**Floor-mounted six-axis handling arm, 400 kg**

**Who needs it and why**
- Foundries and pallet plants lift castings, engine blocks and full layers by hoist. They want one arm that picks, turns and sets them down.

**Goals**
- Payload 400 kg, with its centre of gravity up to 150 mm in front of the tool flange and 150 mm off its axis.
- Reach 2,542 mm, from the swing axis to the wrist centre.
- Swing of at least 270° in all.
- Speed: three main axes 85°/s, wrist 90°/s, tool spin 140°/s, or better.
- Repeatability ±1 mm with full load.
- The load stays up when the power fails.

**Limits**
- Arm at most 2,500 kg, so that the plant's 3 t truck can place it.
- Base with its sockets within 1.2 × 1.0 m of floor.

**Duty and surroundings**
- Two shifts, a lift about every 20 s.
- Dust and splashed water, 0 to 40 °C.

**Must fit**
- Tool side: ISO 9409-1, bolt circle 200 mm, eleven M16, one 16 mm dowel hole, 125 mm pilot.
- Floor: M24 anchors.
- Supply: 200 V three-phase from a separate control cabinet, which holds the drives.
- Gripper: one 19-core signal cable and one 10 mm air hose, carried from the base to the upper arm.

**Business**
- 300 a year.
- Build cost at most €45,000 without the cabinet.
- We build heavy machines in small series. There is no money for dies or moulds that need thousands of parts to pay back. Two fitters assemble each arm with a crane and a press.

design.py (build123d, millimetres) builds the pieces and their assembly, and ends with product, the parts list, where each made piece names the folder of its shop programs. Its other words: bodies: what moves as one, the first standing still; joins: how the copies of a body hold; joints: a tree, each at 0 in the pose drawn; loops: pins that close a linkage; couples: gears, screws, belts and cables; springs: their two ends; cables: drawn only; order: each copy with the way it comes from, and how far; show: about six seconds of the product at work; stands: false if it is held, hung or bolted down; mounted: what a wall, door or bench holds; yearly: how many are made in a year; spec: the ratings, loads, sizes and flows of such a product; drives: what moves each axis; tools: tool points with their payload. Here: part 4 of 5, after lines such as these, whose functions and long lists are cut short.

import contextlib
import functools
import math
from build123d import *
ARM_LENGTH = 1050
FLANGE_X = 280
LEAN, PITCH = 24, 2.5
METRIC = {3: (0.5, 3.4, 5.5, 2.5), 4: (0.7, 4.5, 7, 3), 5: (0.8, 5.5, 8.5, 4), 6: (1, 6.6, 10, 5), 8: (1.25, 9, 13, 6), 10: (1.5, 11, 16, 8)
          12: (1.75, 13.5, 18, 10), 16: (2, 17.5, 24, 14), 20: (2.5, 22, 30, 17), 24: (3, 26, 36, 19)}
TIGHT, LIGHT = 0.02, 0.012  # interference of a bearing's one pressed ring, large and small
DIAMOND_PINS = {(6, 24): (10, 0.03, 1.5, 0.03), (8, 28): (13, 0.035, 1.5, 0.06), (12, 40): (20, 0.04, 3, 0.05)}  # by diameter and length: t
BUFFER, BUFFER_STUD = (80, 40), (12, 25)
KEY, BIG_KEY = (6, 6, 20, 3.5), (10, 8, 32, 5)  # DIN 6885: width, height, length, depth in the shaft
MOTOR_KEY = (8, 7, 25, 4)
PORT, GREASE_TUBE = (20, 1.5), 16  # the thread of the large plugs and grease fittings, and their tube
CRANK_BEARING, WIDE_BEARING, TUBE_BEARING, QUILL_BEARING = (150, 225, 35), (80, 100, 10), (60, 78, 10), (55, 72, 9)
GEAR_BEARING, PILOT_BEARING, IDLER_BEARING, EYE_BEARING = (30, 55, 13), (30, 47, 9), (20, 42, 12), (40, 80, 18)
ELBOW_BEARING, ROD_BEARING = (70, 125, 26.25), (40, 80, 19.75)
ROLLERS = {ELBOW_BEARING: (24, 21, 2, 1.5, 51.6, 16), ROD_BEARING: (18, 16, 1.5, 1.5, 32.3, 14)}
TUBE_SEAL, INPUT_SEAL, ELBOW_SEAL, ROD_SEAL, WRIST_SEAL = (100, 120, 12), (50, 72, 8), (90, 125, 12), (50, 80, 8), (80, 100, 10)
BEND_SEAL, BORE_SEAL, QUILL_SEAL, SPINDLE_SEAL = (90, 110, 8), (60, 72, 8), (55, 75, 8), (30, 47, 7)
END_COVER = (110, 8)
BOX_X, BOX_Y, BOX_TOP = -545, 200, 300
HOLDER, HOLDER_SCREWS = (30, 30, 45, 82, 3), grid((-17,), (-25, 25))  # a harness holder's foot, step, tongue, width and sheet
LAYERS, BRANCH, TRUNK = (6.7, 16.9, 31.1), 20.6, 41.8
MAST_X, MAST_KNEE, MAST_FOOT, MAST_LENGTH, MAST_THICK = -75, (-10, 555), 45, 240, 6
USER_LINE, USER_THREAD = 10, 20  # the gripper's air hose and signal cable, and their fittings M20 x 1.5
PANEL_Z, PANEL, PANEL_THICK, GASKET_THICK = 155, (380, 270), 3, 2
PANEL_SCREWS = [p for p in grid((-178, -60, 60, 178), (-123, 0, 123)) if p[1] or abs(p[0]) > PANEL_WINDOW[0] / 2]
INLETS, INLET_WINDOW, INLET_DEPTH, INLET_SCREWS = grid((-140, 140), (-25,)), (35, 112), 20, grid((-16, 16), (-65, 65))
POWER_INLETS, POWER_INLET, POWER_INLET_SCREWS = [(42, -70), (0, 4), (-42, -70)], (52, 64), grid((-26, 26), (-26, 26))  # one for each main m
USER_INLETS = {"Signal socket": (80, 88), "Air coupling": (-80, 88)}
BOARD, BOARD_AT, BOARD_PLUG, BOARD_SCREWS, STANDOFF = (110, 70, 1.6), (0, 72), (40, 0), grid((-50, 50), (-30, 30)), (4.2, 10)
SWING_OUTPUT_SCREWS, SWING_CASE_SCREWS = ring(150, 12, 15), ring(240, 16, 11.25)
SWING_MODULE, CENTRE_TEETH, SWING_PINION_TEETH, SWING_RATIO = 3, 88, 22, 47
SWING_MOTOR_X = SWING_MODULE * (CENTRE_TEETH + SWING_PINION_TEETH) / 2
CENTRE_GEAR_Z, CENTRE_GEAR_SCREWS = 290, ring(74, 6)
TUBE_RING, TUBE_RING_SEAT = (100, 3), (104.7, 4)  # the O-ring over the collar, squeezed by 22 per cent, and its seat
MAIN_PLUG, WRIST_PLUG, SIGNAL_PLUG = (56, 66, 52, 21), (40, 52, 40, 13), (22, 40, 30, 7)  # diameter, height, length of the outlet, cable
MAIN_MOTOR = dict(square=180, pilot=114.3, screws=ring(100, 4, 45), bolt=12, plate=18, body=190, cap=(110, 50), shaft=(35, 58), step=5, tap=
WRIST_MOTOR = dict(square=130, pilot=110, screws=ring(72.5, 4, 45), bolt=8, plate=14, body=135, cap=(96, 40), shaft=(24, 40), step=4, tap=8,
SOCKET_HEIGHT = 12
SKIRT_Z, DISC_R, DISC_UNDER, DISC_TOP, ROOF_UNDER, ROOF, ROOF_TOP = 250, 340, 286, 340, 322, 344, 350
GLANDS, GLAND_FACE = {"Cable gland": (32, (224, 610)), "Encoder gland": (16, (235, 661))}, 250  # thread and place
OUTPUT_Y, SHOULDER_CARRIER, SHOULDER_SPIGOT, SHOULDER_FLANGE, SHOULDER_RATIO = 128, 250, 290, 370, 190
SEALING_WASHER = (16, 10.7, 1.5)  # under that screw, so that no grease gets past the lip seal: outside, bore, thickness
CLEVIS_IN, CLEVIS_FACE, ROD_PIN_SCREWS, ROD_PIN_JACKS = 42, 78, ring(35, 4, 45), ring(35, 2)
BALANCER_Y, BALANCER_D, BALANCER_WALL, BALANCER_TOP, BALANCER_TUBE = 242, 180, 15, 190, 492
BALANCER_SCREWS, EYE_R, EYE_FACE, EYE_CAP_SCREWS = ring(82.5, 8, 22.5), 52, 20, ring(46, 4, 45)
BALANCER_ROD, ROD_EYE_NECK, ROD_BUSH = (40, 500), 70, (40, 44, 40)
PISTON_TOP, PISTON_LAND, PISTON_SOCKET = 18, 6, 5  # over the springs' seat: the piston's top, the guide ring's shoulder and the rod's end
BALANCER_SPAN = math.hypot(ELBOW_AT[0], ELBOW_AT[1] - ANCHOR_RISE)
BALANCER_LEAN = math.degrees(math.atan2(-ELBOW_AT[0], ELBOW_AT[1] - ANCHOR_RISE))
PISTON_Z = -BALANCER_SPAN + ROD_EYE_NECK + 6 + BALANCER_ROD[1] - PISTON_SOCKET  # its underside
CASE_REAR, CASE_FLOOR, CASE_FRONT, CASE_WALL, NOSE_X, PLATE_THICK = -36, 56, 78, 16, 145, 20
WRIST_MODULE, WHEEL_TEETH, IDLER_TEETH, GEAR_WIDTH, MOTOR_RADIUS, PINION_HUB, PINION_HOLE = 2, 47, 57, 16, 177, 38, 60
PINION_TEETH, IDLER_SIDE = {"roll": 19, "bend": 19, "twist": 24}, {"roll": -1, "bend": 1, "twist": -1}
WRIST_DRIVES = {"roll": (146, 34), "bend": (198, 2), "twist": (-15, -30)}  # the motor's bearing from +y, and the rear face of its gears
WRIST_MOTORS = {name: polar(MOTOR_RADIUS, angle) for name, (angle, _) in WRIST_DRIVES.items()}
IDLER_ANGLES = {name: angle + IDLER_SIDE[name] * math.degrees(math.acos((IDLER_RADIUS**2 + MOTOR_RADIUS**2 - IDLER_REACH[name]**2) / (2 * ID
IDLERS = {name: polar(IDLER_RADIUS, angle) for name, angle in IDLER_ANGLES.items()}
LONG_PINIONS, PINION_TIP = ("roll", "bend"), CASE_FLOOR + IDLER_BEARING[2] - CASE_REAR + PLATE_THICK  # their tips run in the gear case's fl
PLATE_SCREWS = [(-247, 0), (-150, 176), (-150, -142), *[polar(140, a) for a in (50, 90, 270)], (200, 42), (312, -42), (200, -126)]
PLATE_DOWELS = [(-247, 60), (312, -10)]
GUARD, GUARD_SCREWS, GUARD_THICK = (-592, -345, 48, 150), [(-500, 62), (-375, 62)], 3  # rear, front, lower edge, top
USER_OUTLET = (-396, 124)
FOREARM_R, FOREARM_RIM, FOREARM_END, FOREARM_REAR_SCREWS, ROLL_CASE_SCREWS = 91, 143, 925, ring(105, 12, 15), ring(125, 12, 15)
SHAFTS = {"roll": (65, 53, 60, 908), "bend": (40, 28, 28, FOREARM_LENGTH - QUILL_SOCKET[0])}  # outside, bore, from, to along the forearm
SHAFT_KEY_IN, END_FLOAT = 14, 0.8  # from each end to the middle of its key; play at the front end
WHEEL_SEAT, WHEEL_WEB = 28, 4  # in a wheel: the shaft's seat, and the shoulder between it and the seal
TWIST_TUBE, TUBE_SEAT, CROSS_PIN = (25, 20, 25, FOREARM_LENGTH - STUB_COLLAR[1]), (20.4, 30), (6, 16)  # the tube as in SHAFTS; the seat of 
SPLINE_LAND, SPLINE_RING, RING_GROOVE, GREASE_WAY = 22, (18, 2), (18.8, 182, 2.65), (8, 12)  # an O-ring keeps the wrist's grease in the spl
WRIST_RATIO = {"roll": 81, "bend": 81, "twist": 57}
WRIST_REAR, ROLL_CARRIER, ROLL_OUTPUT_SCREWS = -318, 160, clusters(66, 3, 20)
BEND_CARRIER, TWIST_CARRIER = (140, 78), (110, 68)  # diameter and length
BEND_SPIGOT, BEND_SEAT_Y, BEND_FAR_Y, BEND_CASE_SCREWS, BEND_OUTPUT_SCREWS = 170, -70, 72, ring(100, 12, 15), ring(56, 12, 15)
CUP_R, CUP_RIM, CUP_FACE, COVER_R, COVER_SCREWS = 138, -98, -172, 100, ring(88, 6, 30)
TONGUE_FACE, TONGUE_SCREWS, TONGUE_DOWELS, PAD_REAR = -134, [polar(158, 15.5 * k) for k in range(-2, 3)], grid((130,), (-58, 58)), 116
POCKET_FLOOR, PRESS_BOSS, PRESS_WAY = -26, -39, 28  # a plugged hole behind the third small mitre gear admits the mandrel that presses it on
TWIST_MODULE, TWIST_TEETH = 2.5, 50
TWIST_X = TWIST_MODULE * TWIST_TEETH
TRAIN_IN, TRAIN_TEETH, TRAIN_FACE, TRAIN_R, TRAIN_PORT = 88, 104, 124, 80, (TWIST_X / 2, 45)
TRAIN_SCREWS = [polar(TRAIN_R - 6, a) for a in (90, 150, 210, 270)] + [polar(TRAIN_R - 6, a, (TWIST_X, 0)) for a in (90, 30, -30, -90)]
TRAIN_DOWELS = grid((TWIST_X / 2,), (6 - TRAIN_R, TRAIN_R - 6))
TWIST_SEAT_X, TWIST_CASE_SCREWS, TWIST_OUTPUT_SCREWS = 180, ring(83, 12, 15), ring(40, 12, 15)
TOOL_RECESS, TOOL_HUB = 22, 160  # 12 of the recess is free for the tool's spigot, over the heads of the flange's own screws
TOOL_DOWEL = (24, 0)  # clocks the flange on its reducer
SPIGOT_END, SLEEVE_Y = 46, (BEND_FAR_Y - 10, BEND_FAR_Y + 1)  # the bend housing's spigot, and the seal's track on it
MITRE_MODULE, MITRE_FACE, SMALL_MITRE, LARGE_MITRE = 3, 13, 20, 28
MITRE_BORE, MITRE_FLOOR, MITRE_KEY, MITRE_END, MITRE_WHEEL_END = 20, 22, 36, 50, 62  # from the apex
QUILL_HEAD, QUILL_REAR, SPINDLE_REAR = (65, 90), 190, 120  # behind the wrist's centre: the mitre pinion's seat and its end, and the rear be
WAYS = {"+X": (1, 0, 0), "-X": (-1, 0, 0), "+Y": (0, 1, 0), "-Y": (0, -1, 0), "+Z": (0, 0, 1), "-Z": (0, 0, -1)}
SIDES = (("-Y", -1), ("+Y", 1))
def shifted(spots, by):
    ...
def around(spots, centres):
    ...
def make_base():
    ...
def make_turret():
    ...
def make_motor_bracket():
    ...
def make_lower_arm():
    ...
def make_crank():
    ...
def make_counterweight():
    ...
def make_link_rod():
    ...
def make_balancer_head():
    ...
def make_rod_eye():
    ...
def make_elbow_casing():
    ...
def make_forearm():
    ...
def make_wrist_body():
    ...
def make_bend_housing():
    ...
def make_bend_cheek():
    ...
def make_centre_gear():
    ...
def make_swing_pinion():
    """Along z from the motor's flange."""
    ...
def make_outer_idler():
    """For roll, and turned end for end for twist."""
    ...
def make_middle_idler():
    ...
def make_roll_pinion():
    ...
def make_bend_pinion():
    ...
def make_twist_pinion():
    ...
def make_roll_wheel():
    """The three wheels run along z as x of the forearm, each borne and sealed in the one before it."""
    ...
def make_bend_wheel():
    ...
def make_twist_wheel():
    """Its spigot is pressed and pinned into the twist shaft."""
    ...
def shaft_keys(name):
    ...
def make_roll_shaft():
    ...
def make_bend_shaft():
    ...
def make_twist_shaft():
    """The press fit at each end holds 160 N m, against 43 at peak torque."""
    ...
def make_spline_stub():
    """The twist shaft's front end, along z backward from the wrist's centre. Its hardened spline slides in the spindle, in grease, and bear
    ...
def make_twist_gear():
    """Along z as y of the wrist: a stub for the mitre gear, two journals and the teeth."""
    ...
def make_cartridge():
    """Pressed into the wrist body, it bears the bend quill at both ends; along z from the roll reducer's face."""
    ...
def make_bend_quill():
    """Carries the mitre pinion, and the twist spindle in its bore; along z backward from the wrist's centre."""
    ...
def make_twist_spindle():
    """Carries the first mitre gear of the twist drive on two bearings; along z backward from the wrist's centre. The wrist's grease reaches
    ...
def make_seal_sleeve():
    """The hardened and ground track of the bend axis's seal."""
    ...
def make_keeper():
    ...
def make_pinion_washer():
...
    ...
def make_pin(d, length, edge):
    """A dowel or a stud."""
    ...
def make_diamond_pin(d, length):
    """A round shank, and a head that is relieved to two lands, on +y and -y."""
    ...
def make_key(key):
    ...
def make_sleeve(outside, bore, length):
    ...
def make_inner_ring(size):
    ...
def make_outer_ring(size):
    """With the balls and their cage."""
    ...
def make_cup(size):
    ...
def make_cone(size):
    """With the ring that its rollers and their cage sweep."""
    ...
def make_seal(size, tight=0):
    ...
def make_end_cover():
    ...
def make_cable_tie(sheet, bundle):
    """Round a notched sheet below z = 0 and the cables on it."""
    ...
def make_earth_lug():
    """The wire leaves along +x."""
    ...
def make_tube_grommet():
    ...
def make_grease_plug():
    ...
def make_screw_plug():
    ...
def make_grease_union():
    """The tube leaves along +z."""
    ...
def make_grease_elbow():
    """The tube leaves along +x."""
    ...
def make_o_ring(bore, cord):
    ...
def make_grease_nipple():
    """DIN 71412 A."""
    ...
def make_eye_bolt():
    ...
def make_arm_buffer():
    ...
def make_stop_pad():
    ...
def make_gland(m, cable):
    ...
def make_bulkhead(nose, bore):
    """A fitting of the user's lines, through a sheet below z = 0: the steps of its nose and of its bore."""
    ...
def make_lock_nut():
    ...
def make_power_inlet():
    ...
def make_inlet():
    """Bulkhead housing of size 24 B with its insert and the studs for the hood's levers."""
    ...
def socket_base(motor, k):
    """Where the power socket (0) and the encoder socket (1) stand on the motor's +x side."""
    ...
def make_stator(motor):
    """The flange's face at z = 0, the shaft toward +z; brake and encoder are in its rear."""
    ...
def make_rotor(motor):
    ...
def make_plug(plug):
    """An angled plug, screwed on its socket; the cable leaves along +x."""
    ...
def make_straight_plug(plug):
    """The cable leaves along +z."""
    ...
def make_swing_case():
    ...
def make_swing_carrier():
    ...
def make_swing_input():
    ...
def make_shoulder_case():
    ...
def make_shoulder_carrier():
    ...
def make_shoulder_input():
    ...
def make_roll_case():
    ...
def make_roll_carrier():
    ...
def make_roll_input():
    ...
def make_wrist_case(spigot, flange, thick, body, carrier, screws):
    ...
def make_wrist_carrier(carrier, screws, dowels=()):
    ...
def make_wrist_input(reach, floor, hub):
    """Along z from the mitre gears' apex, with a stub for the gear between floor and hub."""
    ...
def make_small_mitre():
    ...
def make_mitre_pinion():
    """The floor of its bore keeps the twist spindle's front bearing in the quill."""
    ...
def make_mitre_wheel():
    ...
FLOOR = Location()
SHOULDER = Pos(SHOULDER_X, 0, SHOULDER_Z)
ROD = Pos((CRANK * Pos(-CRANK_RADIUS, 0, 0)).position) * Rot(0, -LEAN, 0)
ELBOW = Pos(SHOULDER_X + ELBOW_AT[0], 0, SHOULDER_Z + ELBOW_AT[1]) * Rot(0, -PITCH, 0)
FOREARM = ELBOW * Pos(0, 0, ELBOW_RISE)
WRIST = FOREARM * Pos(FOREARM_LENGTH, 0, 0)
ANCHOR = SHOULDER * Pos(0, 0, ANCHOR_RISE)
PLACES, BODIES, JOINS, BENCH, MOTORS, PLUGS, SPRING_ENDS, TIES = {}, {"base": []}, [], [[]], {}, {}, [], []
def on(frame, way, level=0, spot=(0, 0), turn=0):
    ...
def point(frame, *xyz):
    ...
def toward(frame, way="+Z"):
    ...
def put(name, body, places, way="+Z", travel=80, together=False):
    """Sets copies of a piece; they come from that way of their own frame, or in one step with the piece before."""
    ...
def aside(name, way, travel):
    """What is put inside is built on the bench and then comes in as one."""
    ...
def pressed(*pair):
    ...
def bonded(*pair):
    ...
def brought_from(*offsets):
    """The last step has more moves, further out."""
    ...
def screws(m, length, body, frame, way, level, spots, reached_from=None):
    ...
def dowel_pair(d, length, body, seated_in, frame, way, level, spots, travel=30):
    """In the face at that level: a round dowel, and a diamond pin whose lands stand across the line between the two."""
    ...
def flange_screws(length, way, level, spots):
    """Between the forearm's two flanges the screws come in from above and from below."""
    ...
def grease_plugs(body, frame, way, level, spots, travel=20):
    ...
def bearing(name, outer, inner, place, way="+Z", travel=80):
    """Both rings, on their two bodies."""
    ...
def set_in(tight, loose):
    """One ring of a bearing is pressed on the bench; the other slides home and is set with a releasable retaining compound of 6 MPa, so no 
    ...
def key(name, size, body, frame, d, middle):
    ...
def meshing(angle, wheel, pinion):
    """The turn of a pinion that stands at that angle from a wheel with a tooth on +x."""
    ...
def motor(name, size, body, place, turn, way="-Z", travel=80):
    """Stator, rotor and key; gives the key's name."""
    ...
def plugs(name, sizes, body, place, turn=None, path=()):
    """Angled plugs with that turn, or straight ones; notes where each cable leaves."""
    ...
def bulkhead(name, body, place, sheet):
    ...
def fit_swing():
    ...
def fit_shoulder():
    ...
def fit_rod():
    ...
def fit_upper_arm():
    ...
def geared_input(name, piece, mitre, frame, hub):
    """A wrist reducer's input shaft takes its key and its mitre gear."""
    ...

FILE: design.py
def fit_bend_housing():
    first = 180 / SMALL_MITRE
    second = meshing(0, TWIST_TEETH, TWIST_TEETH) - first
    housing = put("Bend housing", "bend housing", WRIST)
    pressed(put("Seal sleeve", "bend housing", on(WRIST, "-Y", SLEEVE_Y[1]), travel=40), housing)
    for body, x, turn in (("first gear", 0, first), ("second gear", TWIST_X, second)):
        frame = on(WRIST, "+Y", 0, (x, 0), turn)
        with aside(body, toward(frame), 125):
            gear = put("Twist gear", body, frame)
            for y, way in ((MITRE_END, "-Z"), (TRAIN_FACE, "+Z")):  # the outer rings slide, between the housing's shoulder and the cover's
                pressed(bearing("Gear bearing", "bend housing", body, frame * Pos(0, 0, y), way, 50)[1], gear)
            key("Key 6x6", KEY, body, frame, MITRE_BORE, MITRE_KEY)
        pressed(put("Small mitre gear", body, frame, "-Z", MITRE_END - MITRE_FLOOR + 1), gear)
    brought_from([100 * v for v in toward(WRIST, "+X")])  # the second comes in through the twist reducer's seat with a thrust pad, and is pressed on through the hole behind it
    put("Screw plug", "bend housing", on(WRIST, "-Y", PRESS_BOSS, (TWIST_X, 0)), travel=80)
    cover = on(WRIST, "+Y", TRAIN_FACE)
    dowel_pair(6, 24, "bend housing", housing, cover, "+Z", 0, TRAIN_DOWELS, 20)
    put("Train cover", "bend housing", cover, travel=30)
    screws(6, 30, "bend housing", cover, "+Z", PLATE_THICK, TRAIN_SCREWS)
    grease_plugs("bend housing", cover, "+Z", PLATE_THICK, [TRAIN_PORT])
    reducer = on(WRIST, "+X", TWIST_SEAT_X)
    with aside("twist reducer", toward(reducer), 70):
        put("Twist reducer case", "bend housing", reducer)
        carrier = put("Twist reducer carrier", "flange", reducer, together=True)
        geared_input("twist", "Twist reducer input", "Small mitre gear", on(WRIST, "+X", TWIST_X, turn=first - second), MITRE_END)
    screws(8, 40, "bend housing", reducer, "+Z", 24, TWIST_CASE_SCREWS)
    pressed(put("Diamond pin 6x24", "flange", on(reducer, "+Z", TWIST_CARRIER[1] - DIAMOND_PINS[6, 24][0], TOOL_DOWEL), travel=30), carrier)
    put("Tool flange", "flange", reducer * Pos(0, 0, TWIST_CARRIER[1]), travel=20)
    grease_plugs("flange", WRIST, "+X", FLANGE_X - TOOL_RECESS, [(0, 0)])
    screws(10, 30, "flange", WRIST, "+X", FLANGE_X - TOOL_RECESS, TWIST_OUTPUT_SCREWS)
    return housing


def fit_wrist():
    rear, reducer = on(WRIST, "-X"), on(FOREARM, "+X", FOREARM_END)
    back = lambda z: rear * Pos(0, 0, z)
    with aside("wrist", toward(reducer), 450):
        wrist = put("Wrist body", "wrist", WRIST)
        with aside("cartridge", toward(rear), 310):
            cartridge = put("Cartridge", "wrist", on(WRIST, "+X", WRIST_REAR + 6))
            with aside("quill", toward(rear, "-Z"), 170):
                quill = put("Bend quill", "bend shaft", rear)
                outer, inner = bearing("Tube bearing", "wrist", "bend shaft", back(QUILL_HEAD[1]), travel=170)
                set_in((inner, quill), (outer, cartridge))
                pressed(put("Spindle seal", "bend shaft", on(rear, "-Z", SPINDLE_REAR + PILOT_BEARING[2] + 2 + SPINDLE_SEAL[2]), travel=100), quill)
                with aside("spindle", toward(rear, "-Z"), 140):
                    spindle = put("Twist spindle", "twist shaft", rear)
                    for size, z, way in (("Gear", MITRE_END, "-Z"), ("Pilot", SPINDLE_REAR, "+Z")):
                        pressed(bearing(f"{size} bearing", "bend shaft", "twist shaft", back(z), way, 60)[1], spindle)
                    key("Key 6x6", KEY, "twist shaft", rear, MITRE_BORE, MITRE_KEY)
                key("Key 6x6", KEY, "bend shaft", rear, QUILL_HEAD[0], QUILL_HEAD[1] - SHAFT_KEY_IN)
                pressed(put("Mitre pinion", "bend shaft", rear, "-Z", 80), quill)
                pressed(put("Small mitre gear", "twist shaft", rear, "-Z", 40), spindle)
            outer, inner = bearing("Quill bearing", "wrist", "bend shaft", back(QUILL_REAR), travel=130)
            set_in((inner, quill), (outer, cartridge))
            pressed(put("Quill seal", "wrist", on(rear, "-Z", QUILL_REAR + QUILL_BEARING[2] + 2 + QUILL_SEAL[2]), "-Z", 120), cartridge)
        pressed(cartridge, wrist)
        with aside("roll reducer", toward(rear), 30):
            put("Roll reducer case", "upper arm", reducer)
            carrier = put("Roll reducer carrier", "wrist", reducer, together=True)
            put("Roll reducer input", "roll shaft", reducer, together=True)
            pressed(put("Bore seal", "wrist", on(reducer, "-Z", 70 + BORE_SEAL[2]), "-Z", 20), carrier)
        screws(12, 100, "wrist", FOREARM, "-X", FOREARM_END, ROLL_OUTPUT_SCREWS)
        with aside("bend reducer", toward(WRIST, "-Y"), 60):
            put("Bend reducer case", "wrist", on(WRIST, "-Y", BEND_SEAT_Y))
            put("Bend reducer carrier", "bend housing", on(WRIST, "-Y", BEND_SEAT_Y), together=True)
            geared_input("bend", "Bend reducer input", "Mitre wheel", on(WRIST, "-Y", turn=180 / LARGE_MITRE), MITRE_WHEEL_END)
        screws(8, 45, "wrist", WRIST, "-Y", BEND_SEAT_Y - 28, BEND_CASE_SCREWS)
        outer, inner = bearing("Wide bearing", "wrist", "bend housing", on(WRIST, "+Y", BEND_FAR_Y - 20), travel=30)
        pressed(put("Bend seal", "wrist", on(WRIST, "-Y", BEND_FAR_Y), "-Z", 20), wrist)
        with aside("bend housing", toward(WRIST, "+Y"), 200):
            housing = fit_bend_housing()
        set_in((outer, wrist), (inner, housing))
        dowel_pair(12, 40, "bend housing", housing, WRIST, "-Y", CUP_RIM, TONGUE_DOWELS)
        put("Bend cheek", "bend housing", WRIST, "-Y", 70)
        screws(10, 40, "bend housing", WRIST, "-Y", CUP_FACE + 3, BEND_OUTPUT_SCREWS)
        screws(16, 60, "bend housing", WRIST, "-Y", TONGUE_FACE + 7, TONGUE_SCREWS)
        put("Wrist cover", "bend housing", on(WRIST, "-Y", CUP_FACE), travel=20)
        screws(6, 20, "bend housing", WRIST, "-Y", CUP_FACE - 10, COVER_SCREWS)
        put("Grease nipple", "bend housing", on(WRIST, "-Y", CUP_FACE - 18), travel=20)
    flange_screws(65, "-X", FOREARM_END - 42, ROLL_CASE_SCREWS)


def cross_pin(spigot, x):
    pressed(put("Dowel 6x24", "twist shaft", on(FOREARM, "+Y", -12, (x, 0)), travel=30), spigot)


def fit_wrist_drives():
    """From the open gear case, one shaft at a time: each is turned by its wheel until its key or spline finds the hub in the wrist."""
    axis, plate = on(FOREARM, "+X"), on(FOREARM, "+X", CASE_REAR - PLATE_THICK)
    at = lambda x: axis * Pos(0, 0, x)
    for name in LONG_PINIONS:
        bonded(bearing("Idler bearing", "upper arm", f"{name} rotor", on(axis, "+Z", CASE_FLOOR, WRIST_MOTORS[name]), "-Z", 120)[0], "Elbow casing-1")
    before, holder, x, turns = "upper arm", "Elbow casing-1", CASE_FLOOR, {}
    for name, size, seal in (("roll", "Wide", "Bore"), ("bend", "Tube", "Spindle"), ("twist", "Gear", None)):
        (d, _, start, end), face, body = SHAFTS.get(name, TWIST_TUBE), WRIST_DRIVES[name][1], f"{name} shaft"
        with aside(body, toward(axis, "-Z"), end - CASE_REAR + 80):
            wheel = put(f"{name.title()} wheel", body, axis)
            outer, inner = bearing(f"{size} bearing", before, body, at(x), travel=70)
            set_in((inner, wheel), (outer, holder))
            with aside(f"{name} tube", toward(axis), 40):
                shaft = put(f"{name.title()} shaft", body, axis)
                if seal:
                    for middle in shaft_keys(name):
                        key("Key 6x6", KEY, body, axis, d, middle)
                else:
                    stub = put("Spline stub", body, on(WRIST, "-X"), "-Z", 40)
                    pressed(stub, shaft)
                    cross_pin(stub, end - CROSS_PIN[1])
                    put("Spline O-ring", body, on(WRIST, "-X", -RING_GROOVE[1] - RING_GROOVE[2] / 2), "-Z", 50)
            pressed(shaft, wheel)
            if seal:
                pressed(put(f"{seal} seal", body, on(axis, "-Z", start - WHEEL_WEB), travel=40), wheel)
            else:
                cross_pin(wheel, start + CROSS_PIN[1])
                pressed(bearing("Gear bearing", "upper arm", body, at(CASE_REAR - GEAR_BEARING[2]), "-Z", 30)[1], wheel)
        before, holder, x, turns[name] = body, wheel, face, meshing(IDLER_ANGLES[name], WHEEL_TEETH, IDLER_TEETH)
        place = on(axis, "+Z", 0, IDLERS[name], turns[name])
        with aside(f"{name} idler", toward(axis, "-Z"), 130):
            gear = put("Middle idler" if name == "bend" else "Outer idler", f"{name} idler", on(place, "-Z", CASE_REAR + CASE_FLOOR) if name == "twist" else place)
            for way, level in (("+Z", CASE_FLOOR), ("-Z", CASE_REAR)):
                pressed(bearing("Idler bearing", "upper arm", f"{name} idler", on(place, way, level), travel=20)[1], gear)
    dowel_pair(8, 28, "upper arm", "Elbow casing-1", plate, "-Z", PLATE_THICK, PLATE_DOWELS)
    put("Motor plate", "upper arm", plate, "-Z", 40)
    screws(8, 35, "upper arm", plate, "-Z", 0, PLATE_SCREWS)
    for name, (y, z) in WRIST_MOTORS.items():
        inward, angle, rotor = 0 if y < 0 else 180, math.degrees(math.atan2(z - IDLERS[name][1], y - IDLERS[name][0])), f"{name} rotor"
        drive, turn = on(plate, "+Z", 0, (y, z), inward), turns[name] + meshing(angle - turns[name], IDLER_TEETH, PINION_TEETH[name]) - inward
        with aside(f"{name} motor", toward(FOREARM, "-X"), 130):
            motor(name, "wrist", "upper arm", drive, turn)
            put(f"{name.title()} pinion", rotor, drive * Rot(0, 0, turn), travel=50)
            if name in LONG_PINIONS:
                screws(8, 90, rotor, drive, "+Z", PINION_TIP - 9, [(0, 0)])
            else:
                put("Pinion washer", rotor, on(drive, "+Z", WRIST_MOTOR["shaft"][1] + 3))
                screws(8, 25, rotor, drive, "+Z", WRIST_MOTOR["shaft"][1] + 8, [(0, 0)])
            plugs(name, WRIST_MOTOR, "upper arm", drive, -90)
        screws(8, 30, "upper arm", drive, "-Z", -WRIST_MOTOR["plate"], WRIST_MOTOR["screws"])
    with aside("cable guard", toward(ELBOW), 40):
        put("Cable guard", "upper arm", ELBOW)
        for name, place in USER_OUTLETS.items():
            bulkhead(name, "upper arm", place, GUARD_THICK)
    for way, side in SIDES:
        screws(6, 12, "upper arm", ELBOW, way, side * (CLEVIS_FACE - 5 + GUARD_THICK), GUARD_SCREWS)


def fit_balancer(way, side, name):
    # It is closed in a press, which first holds the piston down while the eye is screwed on and a split gauge collar is clamped on the rod between cover and eye.
    # The collar sets the eyes to the pins' distance, and comes free when the arm leans further; it is clamped on again to take the balancer off
    cylinder, rod = f"{name} cylinder", f"{name} piston"
    head = Pos(ELBOW.position) * Pos(0, side * BALANCER_Y, 0) * Rot(0, -BALANCER_LEAN, 0) * Rot(0, 0, 90 - 90 * side)
    at = lambda z: head * Pos(0, 0, z)
    eye, bottom = at(-BALANCER_SPAN), -BALANCER_TOP - BALANCER_TUBE
    pressed(put("Anchor pin", "turret", on(ANCHOR, way), travel=70), "Turret-1")
    with aside(f"{name} balancer", WAYS[way], 40):
        put("Balancer tube", cylinder, at(bottom))
        with aside(f"{name} cover", toward(head, "-Z"), 300):
            cover = put("Balancer cover", cylinder, at(bottom))
            pressed(cover, put("Rod bush", cylinder, at(bottom + 28 - ROD_BUSH[2]), travel=50))
            bonded(put("Spring guide", cylinder, at(bottom + 5), travel=40), cover)
        screws(8, 35, cylinder, head, "-Z", bottom - 16, BALANCER_SCREWS)
        for spring in ("Outer spring", "Inner spring"):
            SPRING_ENDS.append({"copy": put(spring, cylinder, at(bottom + 5), travel=520), "from": [cylinder, point(at(bottom + 5))], "to": [rod, point(at(PISTON_Z))]})
        with aside(f"{name} piston", toward(head), 600):
            piston = put("Piston", rod, at(PISTON_Z))
            pressed(put("Guide ring", rod, at(PISTON_Z + PISTON_LAND), travel=25), piston)
            put("Piston rod", rod, at(PISTON_Z + PISTON_SOCKET - BALANCER_ROD[1]), "-Z", 30)
            screws(16, 45, rod, head, "+Z", PISTON_Z + PISTON_TOP, [(0, 0)])
        put("Stud M16x50", rod, eye * Pos(0, 0, ROD_EYE_NECK + 6 + 28), "-Z", 40)
        put("Rod eye", rod, eye, "-Z", 40)
        put("Balancer head", cylinder, head, travel=40)
        screws(8, 35, cylinder, head, "+Z", 16 - BALANCER_TOP, BALANCER_SCREWS)
        for frame, body, link in ((head, cylinder, "arm"), (eye, rod, "turret")):
            bearing("Eye bearing", body, link, on(frame, "+Y", -EYE_BEARING[2] / 2), travel=40)
    for frame, body, link in ((head, cylinder, "arm"), (eye, rod, "turret")):
        put("Keeper", link, on(frame, "+Y", EYE_BEARING[2] / 2), travel=30)
        screws(10, 25, link, frame, "+Y", EYE_BEARING[2] / 2 + 6, [(0, 0)])
        put("Eye cap", body, on(frame, "+Y", EYE_FACE), travel=30)
        screws(5, 16, body, frame, "+Y", EYE_FACE + 6, EYE_CAP_SCREWS)
    return head


PANEL_AT = on(FLOOR, "-X", BOX_X - GASKET_THICK + 0.3, (0, PANEL_Z))  # the gasket is squeezed by 0.3
BOARD_PLACE = on(PANEL_AT, "-Z", PANEL_THICK - STANDOFF[1], BOARD_AT)
USER_OUTLETS = {name: on(ELBOW, way, side * (CLEVIS_FACE - 5 + GUARD_THICK), USER_OUTLET) for name, (way, side) in zip(USER_INLETS, SIDES)}


def fit_panel():
    put("Gasket", "base", on(FLOOR, "-X", BOX_X, (0, PANEL_Z)), travel=20)
    with aside("connector plate", WAYS["-X"], 60):
        plate = put("Connector plate", "base", PANEL_AT)
        for standoff in put("Standoff", "base", [on(PANEL_AT, "-Z", PANEL_THICK, spot) for spot in shifted(BOARD_SCREWS, BOARD_AT)], "-Z", 20):
            pressed(standoff, plate)
        put("Battery board", "base", BOARD_PLACE, travel=20)
        screws(3, 6, "base", BOARD_PLACE, "+Z", BOARD[2], BOARD_SCREWS)
        put("Connector", "base", [on(PANEL_AT, "+Z", PANEL_THICK, spot) for spot in INLETS], travel=40)
        put("Power inlet", "base", [on(PANEL_AT, "+Z", PANEL_THICK, spot) for spot in POWER_INLETS], travel=40)
        screws(4, 10, "base", PANEL_AT, "+Z", PANEL_THICK + 5, around(INLET_SCREWS, INLETS) + around(POWER_INLET_SCREWS, POWER_INLETS))
        for name, spot in USER_INLETS.items():
            bulkhead(name, "base", on(PANEL_AT, "+Z", PANEL_THICK, spot), PANEL_THICK)
    screws(6, 16, "base", PANEL_AT, "+Z", PANEL_THICK, PANEL_SCREWS)


fit_swing()
fit_shoulder()
fit_rod()
fit_upper_arm()
fit_wrist()
fit_wrist_drives()
BALANCERS = {name: fit_balancer(way, side, name) for (way, side), name in zip(SIDES, ("right", "left"))}
fit_panel()
for tie_name, tied, place, holder in TIES:
    JOINS.append([put(tie_name, tied, place), holder, "tie"])
    BENCH[0][-1] = {"put": BENCH[0][-1]["put"], "in_place": "tied"}


def copies(name, piece):
    return [place * piece for place in PLACES[name]]


if __name__ == "__main__":
    assembly = Compound(children=[
        *copies("Base", make_base()),  # Base
        *copies("Turret", make_turret()),  # Turret
        *copies("Swing reducer case", make_swing_case()),  # Swing reducer case
        *copies("Swing reducer carrier", make_swing_carrier()),  # Swing reducer carrier
        *copies("Swing reducer input", make_swing_input()),  # Swing reducer input
        *copies("Centre gear", make_centre_gear()),  # Centre gear
        *copies("Tube seal", make_seal(TUBE_SEAL)),  # Tube seal
        *copies("Cable tube", make_cable_tube()),  # Cable tube
        *copies("Tube O-ring", make_o_ring(*TUBE_RING)),  # Tube O-ring
        *copies("Grease elbow", make_grease_elbow()),  # Grease elbow
        *copies("Grease union", make_grease_union()),  # Grease union
        *copies("Screw plug", make_screw_plug()),  # Screw plug
        *copies("Tube flange", make_tube_flange()),  # Tube flange
        *copies("Harness holder", make_harness_holder()),  # Harness holder
        *copies("Earth lug", make_earth_lug()),  # Earth lug
        *copies("Lock washer", make_sleeve(14.8, 8.1, 2)),  # Lock washer
        *copies("Tube grommet", make_tube_grommet()),  # Tube grommet
        *copies("Main motor stator", make_stator(MAIN_MOTOR)),  # Main motor stator
        *copies("Main motor rotor", make_rotor(MAIN_MOTOR)),  # Main motor rotor
        *copies("Key 10x8", make_key(BIG_KEY)),  # Key 10x8
        *copies("Swing pinion", make_swing_pinion()),  # Swing pinion
        *copies("Keeper", make_keeper()),  # Keeper
        *copies("Angled main plug", make_plug(MAIN_PLUG)),  # Angled main plug
        *copies("Angled encoder plug", make_plug(SIGNAL_PLUG)),  # Angled encoder plug
        *copies("Grease plug", make_grease_plug()),  # Grease plug
        *copies("Harness mast", make_harness_mast()),  # Harness mast
        *copies("Stop pad", make_stop_pad()),  # Stop pad
        *copies("Cable gland", make_gland(GLANDS["Cable gland"][0], MAIN_PLUG[3])),  # Cable gland
        *copies("Encoder gland", make_gland(GLANDS["Encoder gland"][0], SIGNAL_PLUG[3])),  # Encoder gland
        *copies("Arm buffer", make_arm_buffer()),  # Arm buffer
        *copies("Eye bolt", make_eye_bolt()),  # Eye bolt
        *copies("Lower arm", make_lower_arm()),  # Lower arm
        *copies("Crank bearing outer ring", make_outer_ring(CRANK_BEARING)),  # Crank bearing outer ring
        *copies("Crank bearing inner ring", make_inner_ring(CRANK_BEARING)),  # Crank bearing inner ring
        *copies("Crank", make_crank()),  # Crank
        *copies("Shoulder reducer case", make_shoulder_case()),  # Shoulder reducer case
        *copies("Shoulder reducer carrier", make_shoulder_carrier()),  # Shoulder reducer carrier
        *copies("Shoulder reducer input", make_shoulder_input()),  # Shoulder reducer input
        *copies("Sealing washer", make_sleeve(*SEALING_WASHER)),  # Sealing washer
        *copies("Motor bracket", make_motor_bracket()),  # Motor bracket
        *copies("Input seal", make_seal(INPUT_SEAL)),  # Input seal
        *copies("Straight main plug", make_straight_plug(MAIN_PLUG)),  # Straight main plug
        *copies("Straight encoder plug", make_straight_plug(SIGNAL_PLUG)),  # Straight encoder plug
        *copies("Link rod", make_link_rod()),  # Link rod
        *copies("Rod bearing outer ring", make_cup(ROD_BEARING)),  # Rod bearing outer ring
        *copies("Rod bearing inner ring", make_cone(ROD_BEARING)),  # Rod bearing inner ring
        *copies("Rod seal", make_seal(ROD_SEAL)),  # Rod seal
        *copies("Rod shim", make_rod_shim()),  # Rod shim
        *copies("Rod pin", make_rod_pin()),  # Rod pin
        *copies("Sleeve shim", make_sleeve_shim()),  # Sleeve shim
        *copies("Rod sleeve", make_rod_sleeve()),  # Rod sleeve
        *copies("Dowel 12x40", make_pin(12, 40, 1.6)),  # Dowel 12x40
        *copies("Diamond pin 12x40", make_diamond_pin(12, 40)),  # Diamond pin 12x40
        *copies("Counterweight", make_counterweight()),  # Counterweight
        *copies("Elbow casing", make_elbow_casing()),  # Elbow casing
        *copies("End cover", make_end_cover()),  # End cover
        *copies("Elbow bearing outer ring", make_cup(ELBOW_BEARING)),  # Elbow bearing outer ring
        *copies("Elbow bearing inner ring", make_cone(ELBOW_BEARING)),  # Elbow bearing inner ring
        *copies("Elbow seal", make_seal(ELBOW_SEAL)),  # Elbow seal
        *copies("Wide bearing outer ring", make_outer_ring(WIDE_BEARING)),  # Wide bearing outer ring
        *copies("Wide bearing inner ring", make_inner_ring(WIDE_BEARING)),  # Wide bearing inner ring
        *copies("Roll wheel", make_roll_wheel()),  # Roll wheel
        *copies("Tube bearing outer ring", make_outer_ring(TUBE_BEARING)),  # Tube bearing outer ring
        *copies("Tube bearing inner ring", make_inner_ring(TUBE_BEARING)),  # Tube bearing inner ring
        *copies("Bend wheel", make_bend_wheel()),  # Bend wheel
        *copies("Gear bearing outer ring", make_outer_ring(GEAR_BEARING)),  # Gear bearing outer ring
        *copies("Gear bearing inner ring", make_inner_ring(GEAR_BEARING)),  # Gear bearing inner ring
        *copies("Twist wheel", make_twist_wheel()),  # Twist wheel
        *copies("Bore seal", make_seal(BORE_SEAL, 4 * TIGHT)),  # Bore seal
        *copies("Spindle seal", make_seal(SPINDLE_SEAL, 4 * TIGHT)),  # Spindle seal
        *copies("Outer idler", make_outer_idler()),  # Outer idler
        *copies("Middle idler", make_middle_idler()),  # Middle idler
        *copies("Idler bearing outer ring", make_outer_ring(IDLER_BEARING)),  # Idler bearing outer ring
        *copies("Idler bearing inner ring", make_inner_ring(IDLER_BEARING)),  # Idler bearing inner ring
        *copies("Dowel 8x28", make_pin(8, 28, 0.8)),  # Dowel 8x28
        *copies("Diamond pin 8x28", make_diamond_pin(8, 28)),  # Diamond pin 8x28
        *copies("Motor plate", make_motor_plate()),  # Motor plate
        *copies("Wrist motor stator", make_stator(WRIST_MOTOR)),  # Wrist motor stator
        *copies("Wrist motor rotor", make_rotor(WRIST_MOTOR)),  # Wrist motor rotor
        *copies("Key 8x7", make_key(MOTOR_KEY)),  # Key 8x7
        *copies("Roll pinion", make_roll_pinion()),  # Roll pinion
        *copies("Pinion washer", make_pinion_washer()),  # Pinion washer
        *copies("Angled wrist plug", make_plug(WRIST_PLUG)),  # Angled wrist plug
        *copies("Bend pinion", make_bend_pinion()),  # Bend pinion
        *copies("Twist pinion", make_twist_pinion()),  # Twist pinion
        *copies("Roll shaft", make_roll_shaft()),  # Roll shaft
        *copies("Key 6x6", make_key(KEY)),  # Key 6x6
        *copies("Bend shaft", make_bend_shaft()),  # Bend shaft
        *copies("Twist shaft", make_twist_shaft()),  # Twist shaft

        *copies("Spline stub", make_spline_stub()),  # Spline stub
        *copies("Spline O-ring", make_o_ring(*SPLINE_RING)),  # Spline O-ring
        *copies("Forearm", make_forearm()),  # Forearm
        *copies("Wrist seal", make_seal(WRIST_SEAL)),  # Wrist seal
        *copies("Elbow shim", make_elbow_shim()),  # Elbow shim
        *copies("Elbow pin", make_elbow_pin()),  # Elbow pin
        *copies("Cable guard", make_cable_guard()),  # Cable guard
        *copies("Signal socket", make_bulkhead([(22, 20)], [(USER_LINE + 0.6, -2), (0, 10), (17, 20)])),  # Signal socket
        *copies("Air coupling", make_bulkhead([(19.5, 16), (17, 20)], [(USER_LINE + 0.2, 0), (8, 6), (USER_LINE + 0.2, 20)])),  # Air coupling
        *copies("Lock nut", make_lock_nut()),  # Lock nut
        *copies("Wrist body", make_wrist_body()),  # Wrist body
        *copies("Cartridge", make_cartridge()),  # Cartridge
        *copies("Bend quill", make_bend_quill()),  # Bend quill
        *copies("Quill bearing outer ring", make_outer_ring(QUILL_BEARING)),  # Quill bearing outer ring
        *copies("Quill bearing inner ring", make_inner_ring(QUILL_BEARING)),  # Quill bearing inner ring
        *copies("Quill seal", make_seal(QUILL_SEAL)),  # Quill seal
        *copies("Twist spindle", make_twist_spindle()),  # Twist spindle
        *copies("Mitre pinion", make_mitre_pinion()),  # Mitre pinion
        *copies("Pilot bearing outer ring", make_outer_ring(PILOT_BEARING)),  # Pilot bearing outer ring
        *copies("Pilot bearing inner ring", make_inner_ring(PILOT_BEARING)),  # Pilot bearing inner ring
        *copies("Small mitre gear", make_small_mitre()),  # Small mitre gear
        *copies("Roll reducer case", make_roll_case()),  # Roll reducer case
        *copies("Roll reducer carrier", make_roll_carrier()),  # Roll reducer carrier
        *copies("Roll reducer input", make_roll_input()),  # Roll reducer input
        *copies("Bend reducer case", make_wrist_case(BEND_SPIGOT, 222, 28, 180, BEND_CARRIER, BEND_CASE_SCREWS)),  # Bend reducer case
        *copies("Bend reducer carrier", make_wrist_carrier(BEND_CARRIER, BEND_OUTPUT_SCREWS)),  # Bend reducer carrier
        *copies("Bend reducer input", make_wrist_input(-BEND_SEAT_Y, 34, MITRE_WHEEL_END)),  # Bend reducer input
        *copies("Mitre wheel", make_mitre_wheel()),  # Mitre wheel
        *copies("Bend housing", make_bend_housing()),  # Bend housing
        *copies("Seal sleeve", make_seal_sleeve()),  # Seal sleeve
        *copies("Bend seal", make_seal(BEND_SEAL)),  # Bend seal
        *copies("Twist gear", make_twist_gear()),  # Twist gear
        *copies("Dowel 6x24", make_pin(6, 24, 0.8)),  # Dowel 6x24
        *copies("Diamond pin 6x24", make_diamond_pin(6, 24)),  # Diamond pin 6x24
        *copies("Train cover", make_train_cover()),  # Train cover
        *copies("Twist reducer case", make_wrist_case(140, 190, 24, 150, TWIST_CARRIER, TWIST_CASE_SCREWS)),  # Twist reducer case
        *copies("Twist reducer carrier", make_wrist_carrier(TWIST_CARRIER, TWIST_OUTPUT_SCREWS, [TOOL_DOWEL])),  # Twist reducer carrier
        *copies("Twist reducer input", make_wrist_input(TWIST_SEAT_X - TWIST_X, MITRE_FLOOR, MITRE_END)),  # Twist reducer input
        *copies("Tool flange", make_tool_flange()),  # Tool flange
        *copies("Bend cheek", make_bend_cheek()),  # Bend cheek
        *copies("Wrist cover", make_wrist_cover()),  # Wrist cover
        *copies("Grease nipple", make_grease_nipple()),  # Grease nipple
        *copies("Anchor pin", make_anchor_pin()),  # Anchor pin
        *copies("Balancer tube", make_balancer_tube()),  # Balancer tube
        *copies("Balancer cover", make_balancer_cover()),  # Balancer cover
        *copies("Rod bush", make_sleeve(ROD_BUSH[1], ROD_BUSH[0] + 0.08, ROD_BUSH[2])),  # Rod bush
        *copies("Spring guide", make_spring_guide()),  # Spring guide
        *copies("Outer spring", make_outer_spring()),  # Outer spring
        *copies("Inner spring", make_inner_spring()),  # Inner spring
        *copies("Piston", make_piston()),  # Piston
        *copies("Guide ring", make_guide_ring()),  # Guide ring
        *copies("Piston rod", make_piston_rod()),  # Piston rod
        *copies("Balancer head", make_balancer_head()),  # Balancer head
        *copies("Stud M16x50", make_pin(16, -50, 0.6)),  # Stud M16x50
        *copies("Rod eye", make_rod_eye()),  # Rod eye
        *copies("Eye bearing outer ring", make_outer_ring(EYE_BEARING)),  # Eye bearing outer ring
        *copies("Eye bearing inner ring", make_inner_ring(EYE_BEARING)),  # Eye bearing inner ring
        *copies("Eye cap", make_eye_cap()),  # Eye cap
        *copies("Gasket", make_gasket()),  # Gasket
        *copies("Connector plate", make_connector_plate()),  # Connector plate
        *copies("Standoff", make_sleeve(STANDOFF[0], 3, STANDOFF[1])),  # Standoff
        *copies("Battery board", make_battery_board()),  # Battery board
        *copies("Connector", make_inlet()),  # Connector
        *copies("Power inlet", make_power_inlet()),  # Power inlet
        *copies("Cable tie", make_cable_tie(HOLDER[4], BRANCH)),  # Cable tie
        *copies("Trunk cable tie", make_cable_tie(HOLDER[4], TRUNK)),  # Trunk cable tie
        *copies("Mast trunk cable tie", make_cable_tie(MAST_THICK, TRUNK)),  # Mast trunk cable tie
        *copies("Mast cable tie", make_cable_tie(MAST_THICK, BRANCH)),  # Mast cable tie
        *copies("Screw M3x6", make_screw(3, 6)),  # Screw M3x6
        *copies("Screw M4x10", make_screw(4, 10)),  # Screw M4x10
        *copies("Screw M5x16", make_screw(5, 16)),  # Screw M5x16
        *copies("Screw M6x12", make_screw(6, 12)),  # Screw M6x12
        *copies("Screw M6x16", make_screw(6, 16)),  # Screw M6x16
        *copies("Screw M6x20", make_screw(6, 20)),  # Screw M6x20
        *copies("Screw M6x30", make_screw(6, 30)),  # Screw M6x30
        *copies("Screw M8x16", make_screw(8, 16)),  # Screw M8x16
        *copies("Screw M8x20", make_screw(8, 20)),  # Screw M8x20
        *copies("Screw M8x25", make_screw(8, 25)),  # Screw M8x25
        *copies("Screw M8x30", make_screw(8, 30)),  # Screw M8x30
        *copies("Screw M8x35", make_screw(8, 35)),  # Screw M8x35
        *copies("Screw M8x40", make_screw(8, 40)),  # Screw M8x40
        *copies("Screw M8x45", make_screw(8, 45)),  # Screw M8x45
        *copies("Screw M8x90", make_screw(8, 90)),  # Screw M8x90
        *copies("Screw M10x20", make_screw(10, 20)),  # Screw M10x20
        *copies("Screw M10x25", make_screw(10, 25)),  # Screw M10x25
        *copies("Screw M10x30", make_screw(10, 30)),  # Screw M10x30
        *copies("Screw M10x35", make_screw(10, 35)),  # Screw M10x35
        *copies("Screw M10x40", make_screw(10, 40)),  # Screw M10x40
        *copies("Screw M10x65", make_screw(10, 65)),  # Screw M10x65
        *copies("Screw M12x35", make_screw(12, 35)),  # Screw M12x35
        *copies("Screw M12x70", make_screw(12, 70)),  # Screw M12x70
        *copies("Screw M12x90", make_screw(12, 90)),  # Screw M12x90
        *copies("Screw M12x100", make_screw(12, 100)),  # Screw M12x100
        *copies("Screw M16x25", make_screw(16, 25)),  # Screw M16x25
        *copies("Screw M16x45", make_screw(16, 45)),  # Screw M16x45
        *copies("Screw M16x60", make_screw(16, 60)),  # Screw M16x60
        *copies("Screw M16x120", make_screw(16, 120)),  # Screw M16x120
        *copies("Screw M20x80", make_screw(20, 80)),  # Screw M20x80
    ])


# ---------------------------------------------------------------- the product
BLUE, YELLOW = "#2456c4 paint", "#c9bd1e paint"
MADE = {
    ("ductile iron", BLUE): ["Base", "Turret", "Motor bracket", "Lower arm", "Crank", "Link rod", "Balancer head", "Rod eye", "Elbow casing", "Forearm", "Wrist body", "Bend housing", "Bend cheek"],
    ("cast iron", BLUE): ["Counterweight"],
    ("case-hardening steel 16MnCr5", "ground steel"): ["Centre gear", "Swing pinion", "Roll pinion", "Bend pinion", "Twist pinion", "Roll wheel", "Bend wheel", "Twist wheel", "Twist gear", "Outer idler", "Middle idler", "Bend quill", "Twist spindle", "Spline stub", "Seal sleeve"],
    ("alloy steel 42CrMo4", BLUE): ["Elbow pin", "Rod pin", "Rod sleeve", "Anchor pin"],
    ("alloy steel 42CrMo4", "steel"): ["Roll shaft", "Bend shaft", "Twist shaft"],
    ("steel C45", "steel"): ["Keeper", "Pinion washer", "Cartridge", "Piston", "Cable tube"],
    ("steel C45", "chrome"): ["Piston rod"],
    ("steel C45", YELLOW): ["Tool flange"],
    ("structural steel S355", BLUE): ["Balancer tube", "Balancer cover"],
    ("structural steel S355", "steel"): ["Spring guide"],
    ("mild steel S235", BLUE): ["Motor plate", "Train cover", "Cable guard", "Connector plate"],
    ("mild steel S235", "zinc steel"): ["Tube flange", "Harness holder", "Harness mast"],
    ("steel DC01", "steel"): ["Elbow shim", "Rod shim", "Sleeve shim"],
    ("aluminium 6061-T6", BLUE): ["Eye cap", "Wrist cover"],
    ("phosphor bronze", "bronze"): ["Guide ring"],
    ("spring steel", "blackened steel"): ["Outer spring", "Inner spring"],
    ("rubber NBR", "black rubber"): ["Gasket"],
    ("FR4", "green plastic"): ["Battery board"],
}
PIECES = {name: {"folder": name.lower().replace(" ", "_"), "material": material, "finish": finish} for (material, finish), names in MADE.items() for name in names}


def bought(name, sold_as, grams, finish="steel", material="steel", threads=()):
    PIECES[name] = {"bought": sold_as, "grams": grams, "finish": finish, "material": material, **({"threads": list(threads)} if threads else {})}


def threads(male, d, start, end, spots=((0, 0),), pitch=None):
    return [{"male": male, "d": d, "pitch": pitch or METRIC[d][0], "from": [*spot, start], "to": [*spot, end]} for spot in spots]


def sockets(sizes):
    ends = [(plug[0] - 6, *socket_base(sizes, k)) for k, plug in enumerate(sizes["plugs"])]
    return [{"male": True, "d": d, "pitch": 1, "from": [r, 0, z], "to": [r + SOCKET_HEIGHT, 0, z]} for d, r, z in ends]


# Screws are class 12.9, set with thread-locker; housing joints get liquid sealant; neither is drawn
SCREW_FINISH = {"M12x35": "zinc steel", "M8x16": "zinc steel", "M10x30": YELLOW, **dict.fromkeys(("M5x16", "M6x12", "M6x20", "M6x30", "M8x25", "M8x40", "M8x45", "M10x35", "M10x40", "M10x65", "M12x90", "M16x25", "M16x60"), BLUE)}  # those outside are painted over
for name in PLACES:
    kind, _, size = name.rpartition(" ")
    if kind in ("Screw", "Dowel", "Stud"):
        PIECES[name] = {"bought": f"{dict(Screw='ISO4762', Dowel='ISO2338', Stud='ROD')[kind]} {size}", "finish": SCREW_FINISH.get(size, "blackened steel")}
for (d, length), (*_, land, clearance) in DIAMOND_PINS.items():
    bought(f"Diamond pin {d}x{length}", f"diamond locating pin {d} x {length}, hardened and ground, shank u6, head {d - clearance:g} over lands of {land}", round(0.0052 * d * d * length), "ground steel")
PIECES["Standoff"] = {"bought": "STANDOFF M3x10"}
for kind, sizes, rating, stator, rotor in (("Main", MAIN_MOTOR, "5.5 kW, 35 Nm, 88 Nm peak, to 3200 rpm", 24500, 2500), ("Wrist", WRIST_MOTOR, "2 kW, 13 Nm, 33 Nm peak, to 4000 rpm", 9500, 900)):
    sold_as = f"AC servo motor 200 V {rating}, flange {sizes['square']}, with oil seal, 24 V holding brake, absolute encoder and thermal protector"
    bought(f"{kind} motor stator", sold_as, stator, "black paint", threads=sockets(sizes))
    bought(f"{kind} motor rotor", sold_as, rotor, threads=threads(False, sizes["tap"], sizes["shaft"][1], sizes["shaft"][1] - 24))
# The reducers are named by the torque that they bear in starting and stopping; their sizes lie between catalogue frames
for name, sold_as, parts in (
    ("Swing", f"hollow cycloidal reducer with main bearing and seal, 12250 Nm, ratio {SWING_RATIO}", dict(case=(62000, []), carrier=(78000, threads(False, 16, 0, 32, SWING_OUTPUT_SCREWS)), input=(3800, threads(False, 8, 165, 149, CENTRE_GEAR_SCREWS)))),
    ("Shoulder", f"cycloidal reducer with main bearing and seal, 15000 Nm, ratio {SHOULDER_RATIO}", dict(case=(24000, []), carrier=(35000, []), input=(800, []))),
    ("Roll", f"hollow cycloidal reducer with main bearing and seal, 3500 Nm, ratio {WRIST_RATIO['roll']}, input bored 64.5 with a keyway 6 wide", dict(case=(18000, threads(False, 10, 0, 28, ROLL_CASE_SCREWS)), carrier=(10000, []), input=(1700, []))),
    ("Bend", f"cycloidal reducer with main bearing and seal, 3060 Nm, ratio {WRIST_RATIO['bend']}", dict(case=(8000, []), carrier=(8500, threads(False, 10, BEND_CARRIER[1], BEND_CARRIER[1] - 22, BEND_OUTPUT_SCREWS)), input=(250, []))),
    ("Twist", f"cycloidal reducer with main bearing and seal, 1960 Nm, tilting moment 2150 Nm, ratio {WRIST_RATIO['twist']}", dict(case=(4500, []), carrier=(4600, threads(False, 10, TWIST_CARRIER[1], TWIST_CARRIER[1] - 22, TWIST_OUTPUT_SCREWS)), input=(200, []))),
):
    for part, (grams, holes) in parts.items():
        bought(f"{name} reducer {part}", sold_as, grams, BLUE if part == "case" else "steel", threads=holes)
for name, sold_as, size, grams in (("Crank", "ball bearing 6030 2RS C4", CRANK_BEARING, 4350), ("Wide", "ball bearing 61816 2RS C3", WIDE_BEARING, 150), ("Tube", "ball bearing 61812 C3", TUBE_BEARING, 110), ("Quill", "ball bearing 61811 C3", QUILL_BEARING, 83),
                                   ("Pilot", "ball bearing 61906 C3", PILOT_BEARING, 49), ("Gear", "ball bearing 6006 C3", GEAR_BEARING, 120), ("Idler", "ball bearing 6004 C3", IDLER_BEARING, 69),
                                   ("Eye", "ball bearing 6208 2RS", EYE_BEARING, 370), ("Elbow", "taper roller bearing 30214", ELBOW_BEARING, 1250), ("Rod", "taper roller bearing 30208", ROD_BEARING, 420)):
    inner = 0.67 if size in ROLLERS else 0.3  # its share of the mass: rollers go with the inner ring, balls with the outer
    for part, share in (("outer", 1 - inner), ("inner", inner)):
        bought(f"{name} bearing {part} ring", "{}, {} x {} x {}".format(sold_as, *size), round(grams * share), "ground steel", "bearing steel 100Cr6")
for name, size, grams in (("Tube", TUBE_SEAL, 80), ("Input", INPUT_SEAL, 37), ("Elbow", ELBOW_SEAL, 110), ("Rod", ROD_SEAL, 50), ("Wrist", WRIST_SEAL, 60),
                          ("Bend", BEND_SEAL, 55), ("Bore", BORE_SEAL, 22), ("Quill", QUILL_SEAL, 35), ("Spindle", SPINDLE_SEAL, 15)):
    bought(f"{name} seal", "rotary shaft seal {} x {} x {}, type A, nbr".format(*size), grams, "black rubber", "rubber NBR")
for size, grams in ((KEY, 5), (MOTOR_KEY, 10), (BIG_KEY, 19)):
    bought("Key {}x{}".format(*size), "parallel key DIN6885 A {} x {} x {}, steel C45".format(*size), grams, material="steel C45")
for name, teeth, bore, grams in (("Small mitre gear", SMALL_MITRE, MITRE_BORE, 270), ("Mitre pinion", LARGE_MITRE, QUILL_HEAD[0], 780), ("Mitre wheel", LARGE_MITRE, MITRE_BORE, 550)):
    bought(name, f"mitre gear module {MITRE_MODULE}, {teeth} teeth, face {MITRE_FACE}, case-hardened, teeth ground for 0.08 of backlash, finished bore {bore} with a keyway {KEY[0]} wide", grams, material="case-hardened steel 16MnCr5")
for kind, sold_as, plug, grams in (("main", "motor plug, 4 poles 125 A and 2 for the brake", MAIN_PLUG, 620), ("wrist", "motor plug, 4 poles 46 A and 2 for the brake", WRIST_PLUG, 260), ("encoder", "encoder plug, 10 poles", SIGNAL_PLUG, 70)):
    for form in (form for form in ("Angled", "Straight") if f"{form} {kind} plug" in PLACES):
        bought(f"{form} {kind} plug", f"{form.lower()} {sold_as}, keyed, with cable clamp", grams, "black paint", "zinc", threads(False, plug[0] - 6, 0, SOCKET_HEIGHT + 1, pitch=1))
bought("Earth lug", "bare ring terminal 16 mm2, M8", 5.5, "tin", "copper, tinned")
bought("Lock washer", "spring lock washer M8, DIN 127 B, 8.1 x 14.8 x 2", 1.6, "zinc steel")
bought("Sealing washer", "bonded sealing washer M10, {1} x {0} x {2}, steel with an nbr lip".format(*SEALING_WASHER), 1.2, "zinc steel")
for name in ("Cable tie", "Trunk cable tie", "Mast trunk cable tie", "Mast cable tie"):
    bought(name, "black nylon ratchet tie, 7.6 wide and 300 long, drawn round a flat bundle", 4, "black plastic", "PA6")
bought("End cover", "rubber-covered end cover {} x {}, nbr".format(*END_COVER), 110, "black rubber", "rubber NBR")
bought("Connector", "rectangular connector size 24 B, bulkhead housing with keyed modular insert, contacts to 70 A and earth", 420, "grey paint", "aluminium")
bought("Power inlet", "circular flange connector, keyed, 4 poles 125 A and 2 for the brake", 390, "nickel-plated", "zinc")
for (name, (m, _)), grips, grams in zip(GLANDS.items(), ("15 to 25", "4.5 to 10"), (95, 25)):
    bought(name, f"brass cable gland M{m} x 1.5 for a cable of {grips}", grams, "nickel-plated", "brass", threads(True, m, 0, -8, pitch=1.5))
for name, sold_as in (("Signal socket", "circular bulkhead connector M20 x 1.5, keyed, 19 poles 3 A"), ("Air coupling", "push-in bulkhead union M20 x 1.5 for a tube of 10")):
    bought(name, sold_as, 55, "nickel-plated", "brass", threads(True, USER_THREAD, 0, -12, pitch=1.5))
bought("Lock nut", "brass lock nut M20 x 1.5", 5, "nickel-plated", "brass", threads(False, USER_THREAD, 0, 3, pitch=1.5))
bought("Grease nipple", "grease nipple DIN71412 A M10x1", 7, "zinc steel", threads=threads(True, 10, 0, -5.5, pitch=1))
bought("Grease plug", "taper screw plug DIN906 M10x1, steel, hexagon socket 5", 4, "zinc steel", threads=threads(True, 10, 0, -8, pitch=1))
bought("Screw plug", "taper screw plug DIN906 M20x1.5, steel, hexagon socket 10", 20, "zinc steel", threads=threads(True, PORT[0], 0, -10, pitch=PORT[1]))
for name, form, grams in (("Grease union", "straight", 45), ("Grease elbow", "swivelling elbow", 75)):
    bought(name, f"{form} push-in fitting M20 x 1.5 for a tube of {GREASE_TUBE}, with its seal", grams, "nickel-plated", "brass", threads(True, PORT[0], 0, -8, pitch=PORT[1]))
for name, size in (("Tube O-ring", TUBE_RING), ("Spline O-ring", SPLINE_RING)):
    PIECES[name] = {"bought": "ORING {}x{}".format(*size), "material": "rubber NBR", "finish": "black rubber"}
bought("Eye bolt", "eye bolt DIN580 M24, 1800 kg", 870, BLUE, threads=threads(True, 24, 0, -36))
bought("Stop pad", "urethane stop pad 46 x 54 x 28 on a steel back, for one screw M10", 160, "#b5b020 plastic")
bought("Arm buffer", "urethane stop buffer 80 x 40 on a steel back, stud M12", 380, "#2456c4 plastic", threads=threads(True, BUFFER_STUD[0], 0, -BUFFER_STUD[1]))
bought("Tube grommet", "rubber edge grommet for a bore of 90", 15, "black rubber", "rubber NBR")
bought("Rod bush", "wrapped composite bush 40 x 44 x 40", 80, "bronze")

JOINTS, COUPLES = [], []


def hinge(name, on_body, moves, frame, way, **more):
    JOINTS.append({"name": name, "type": "hinge", "on": on_body, "moves": moves, "at": point(frame), "axis": toward(frame, way), **more})


def geared(body, on_body, frame, way, drive, ratio, between, **more):
    hinge(body, on_body, body, frame, way)
    COUPLES.append({"follows": body, "drive": drive, "ratio": ratio, "between": between, **more})


# Ranges from upright and level: swing 150 each way, arm 55 back to 61 forward, crank 30 up to 113 down. The controller keeps them, in a guarded cell;
# a few degrees further on pads stop the swing, and buffers the arm both ways, the crank upward, and the link as it folds or stretches, which ends the crank's way down too.
# It also keeps crank and arm 30 to 155 degrees apart, so the crank goes fully down only with the arm 53 or more forward
hinge("swing", "base", "turret", FLOOR, "+Z", range=[-150, 150])
hinge("arm", "turret", "arm", SHOULDER, "+Y", range=[LEAN - 55, LEAN + 61])
hinge("crank", "turret", "crank", SHOULDER, "+Y", range=[PITCH - 30, PITCH + 113], after={"arm": LEAN + 41})
hinge("elbow", "arm", "upper arm", ELBOW, "+Y")
hinge("rod", "crank", "rod", ROD, "+Y")
hinge("roll", "upper arm", "wrist", WRIST, "+X", range=[-360, 360])
hinge("bend", "wrist", "bend housing", WRIST, "+Y", range=[-125, 125])
hinge("twist", "bend housing", "flange", WRIST, "+X", range=[-360, 360])
LOOPS = [{"between": ["rod", "upper arm"], "at": point(ROD, 0, 0, ARM_LENGTH), "axis": WAYS["+Y"]}]
for name, head in BALANCERS.items():
    hinge(f"{name} balancer", "arm", f"{name} cylinder", head, "+Y")
    JOINTS.append({"name": f"{name} stroke", "type": "slide", "on": f"{name} cylinder", "moves": f"{name} piston", "at": point(head, 0, 0, PISTON_Z), "axis": toward(head, "-Z"), "range": [-30, 140]})
    LOOPS.append({"between": [f"{name} piston", "turret"], "at": point(head, 0, 0, -BALANCER_SPAN), "axis": WAYS["+Y"]})

# The wrist is a differential: the bend motor also turns with roll, and the twist motor with roll and bend; each couple follows one joint only
geared("swing input", "turret", FLOOR, "+Z", "swing", -SWING_RATIO, ["Swing reducer input-1", "Swing reducer carrier-1"], unit=True)
geared("swing rotor", "turret", Pos(SWING_MOTOR_X, 0, ROOF_TOP), "+Z", "swing input", -CENTRE_TEETH / SWING_PINION_TEETH, ["Swing pinion-1", "Centre gear-1"])
for k, name in enumerate(("arm", "crank"), 1):
    geared(f"{name} rotor", "turret", SHOULDER, "+Y", name, SHOULDER_RATIO, [f"Shoulder reducer input-{k}", f"Shoulder reducer carrier-{k}"], unit=True)
geared("roll shaft", "upper arm", FOREARM, "+X", "roll", WRIST_RATIO["roll"], ["Roll reducer input-1", "Roll reducer carrier-1"], unit=True)
geared("bend input", "wrist", WRIST, "+Y", "bend", WRIST_RATIO["bend"], ["Bend reducer input-1", "Bend reducer carrier-1"], unit=True)
geared("bend shaft", "wrist", WRIST, "+X", "bend input", -1, ["Mitre pinion-1", "Mitre wheel-1"])
geared("twist input", "bend housing", WRIST, "+X", "twist", WRIST_RATIO["twist"], ["Twist reducer input-1", "Twist reducer carrier-1"], unit=True)
geared("second gear", "bend housing", WRIST * Pos(TWIST_X, 0, 0), "+Y", "twist input", -1, ["Small mitre gear-3", "Small mitre gear-4"])
geared("first gear", "bend housing", WRIST, "+Y", "second gear", -1, ["Twist gear-1", "Twist gear-2"])
geared("twist shaft", "upper arm", WRIST, "+X", "first gear", 1, ["Small mitre gear-1", "Small mitre gear-2"])
for name, spot in WRIST_MOTORS.items():
    gear = BODIES[f"{name} idler"][0]
    geared(f"{name} idler", "upper arm", FOREARM * Pos(0, *IDLERS[name]), "+X", f"{name} shaft", -WHEEL_TEETH / IDLER_TEETH, [gear, f"{name.title()} wheel-1"])
    geared(f"{name} rotor", "upper arm", FOREARM * Pos(0, *spot), "+X", f"{name} idler", -IDLER_TEETH / PINION_TEETH[name], [f"{name.title()} pinion-1", gear])

# Torques: the motor's 35 (peak 88) or 13 (33) N m through the gearing at 80 to 85 per cent; where a reducer bears less, the drive limits the current
# With 400 kg the weights ask up to 8,550 N m of the arm, of which the balancers leave 3,990, and 8,280 of the crank, of which the counterweight leaves 4,510 at most
# The twist drive turns with roll as well as with bend
DRIVES = [{"joint": name, "by": MOTORS[name], "rated": rated, "peak": peak, "speed": speed, "brake": True, **more} for name, rated, peak, speed, more in (
    ("swing", 4900, 12200, 95, {}), ("arm", 5650, 14200, 95, {}), ("crank", 5650, 14200, 95, {}),
    ("roll", 1960, 3500, 100, {}), ("bend", 1960, 3060, 100, {"with": "roll"}), ("twist", 820, 1960, 160, {"with": "bend"}))]


def course(d, *stations, finish="black rubber"):
    """A cable through stations (body, frame, x, y, z), each with the way in which it heads there if that is fixed."""
    spots = [Vector(point(frame, *xyz[:3])) for _, frame, *xyz in stations]
    legs = [(b - a).normalized() for a, b in zip(spots, spots[1:])]
    ways = [toward(s[1], s[5]) if s[5:] else [round(v, 3) for v in (a + b).normalized()] for s, a, b in zip(stations, legs[:1] + legs, legs + legs[-1:])]
    return {"d": d, "finish": finish, "through": [[s[0], [round(v, 1) for v in spot], way] for s, spot, way in zip(stations, spots, ways)]}
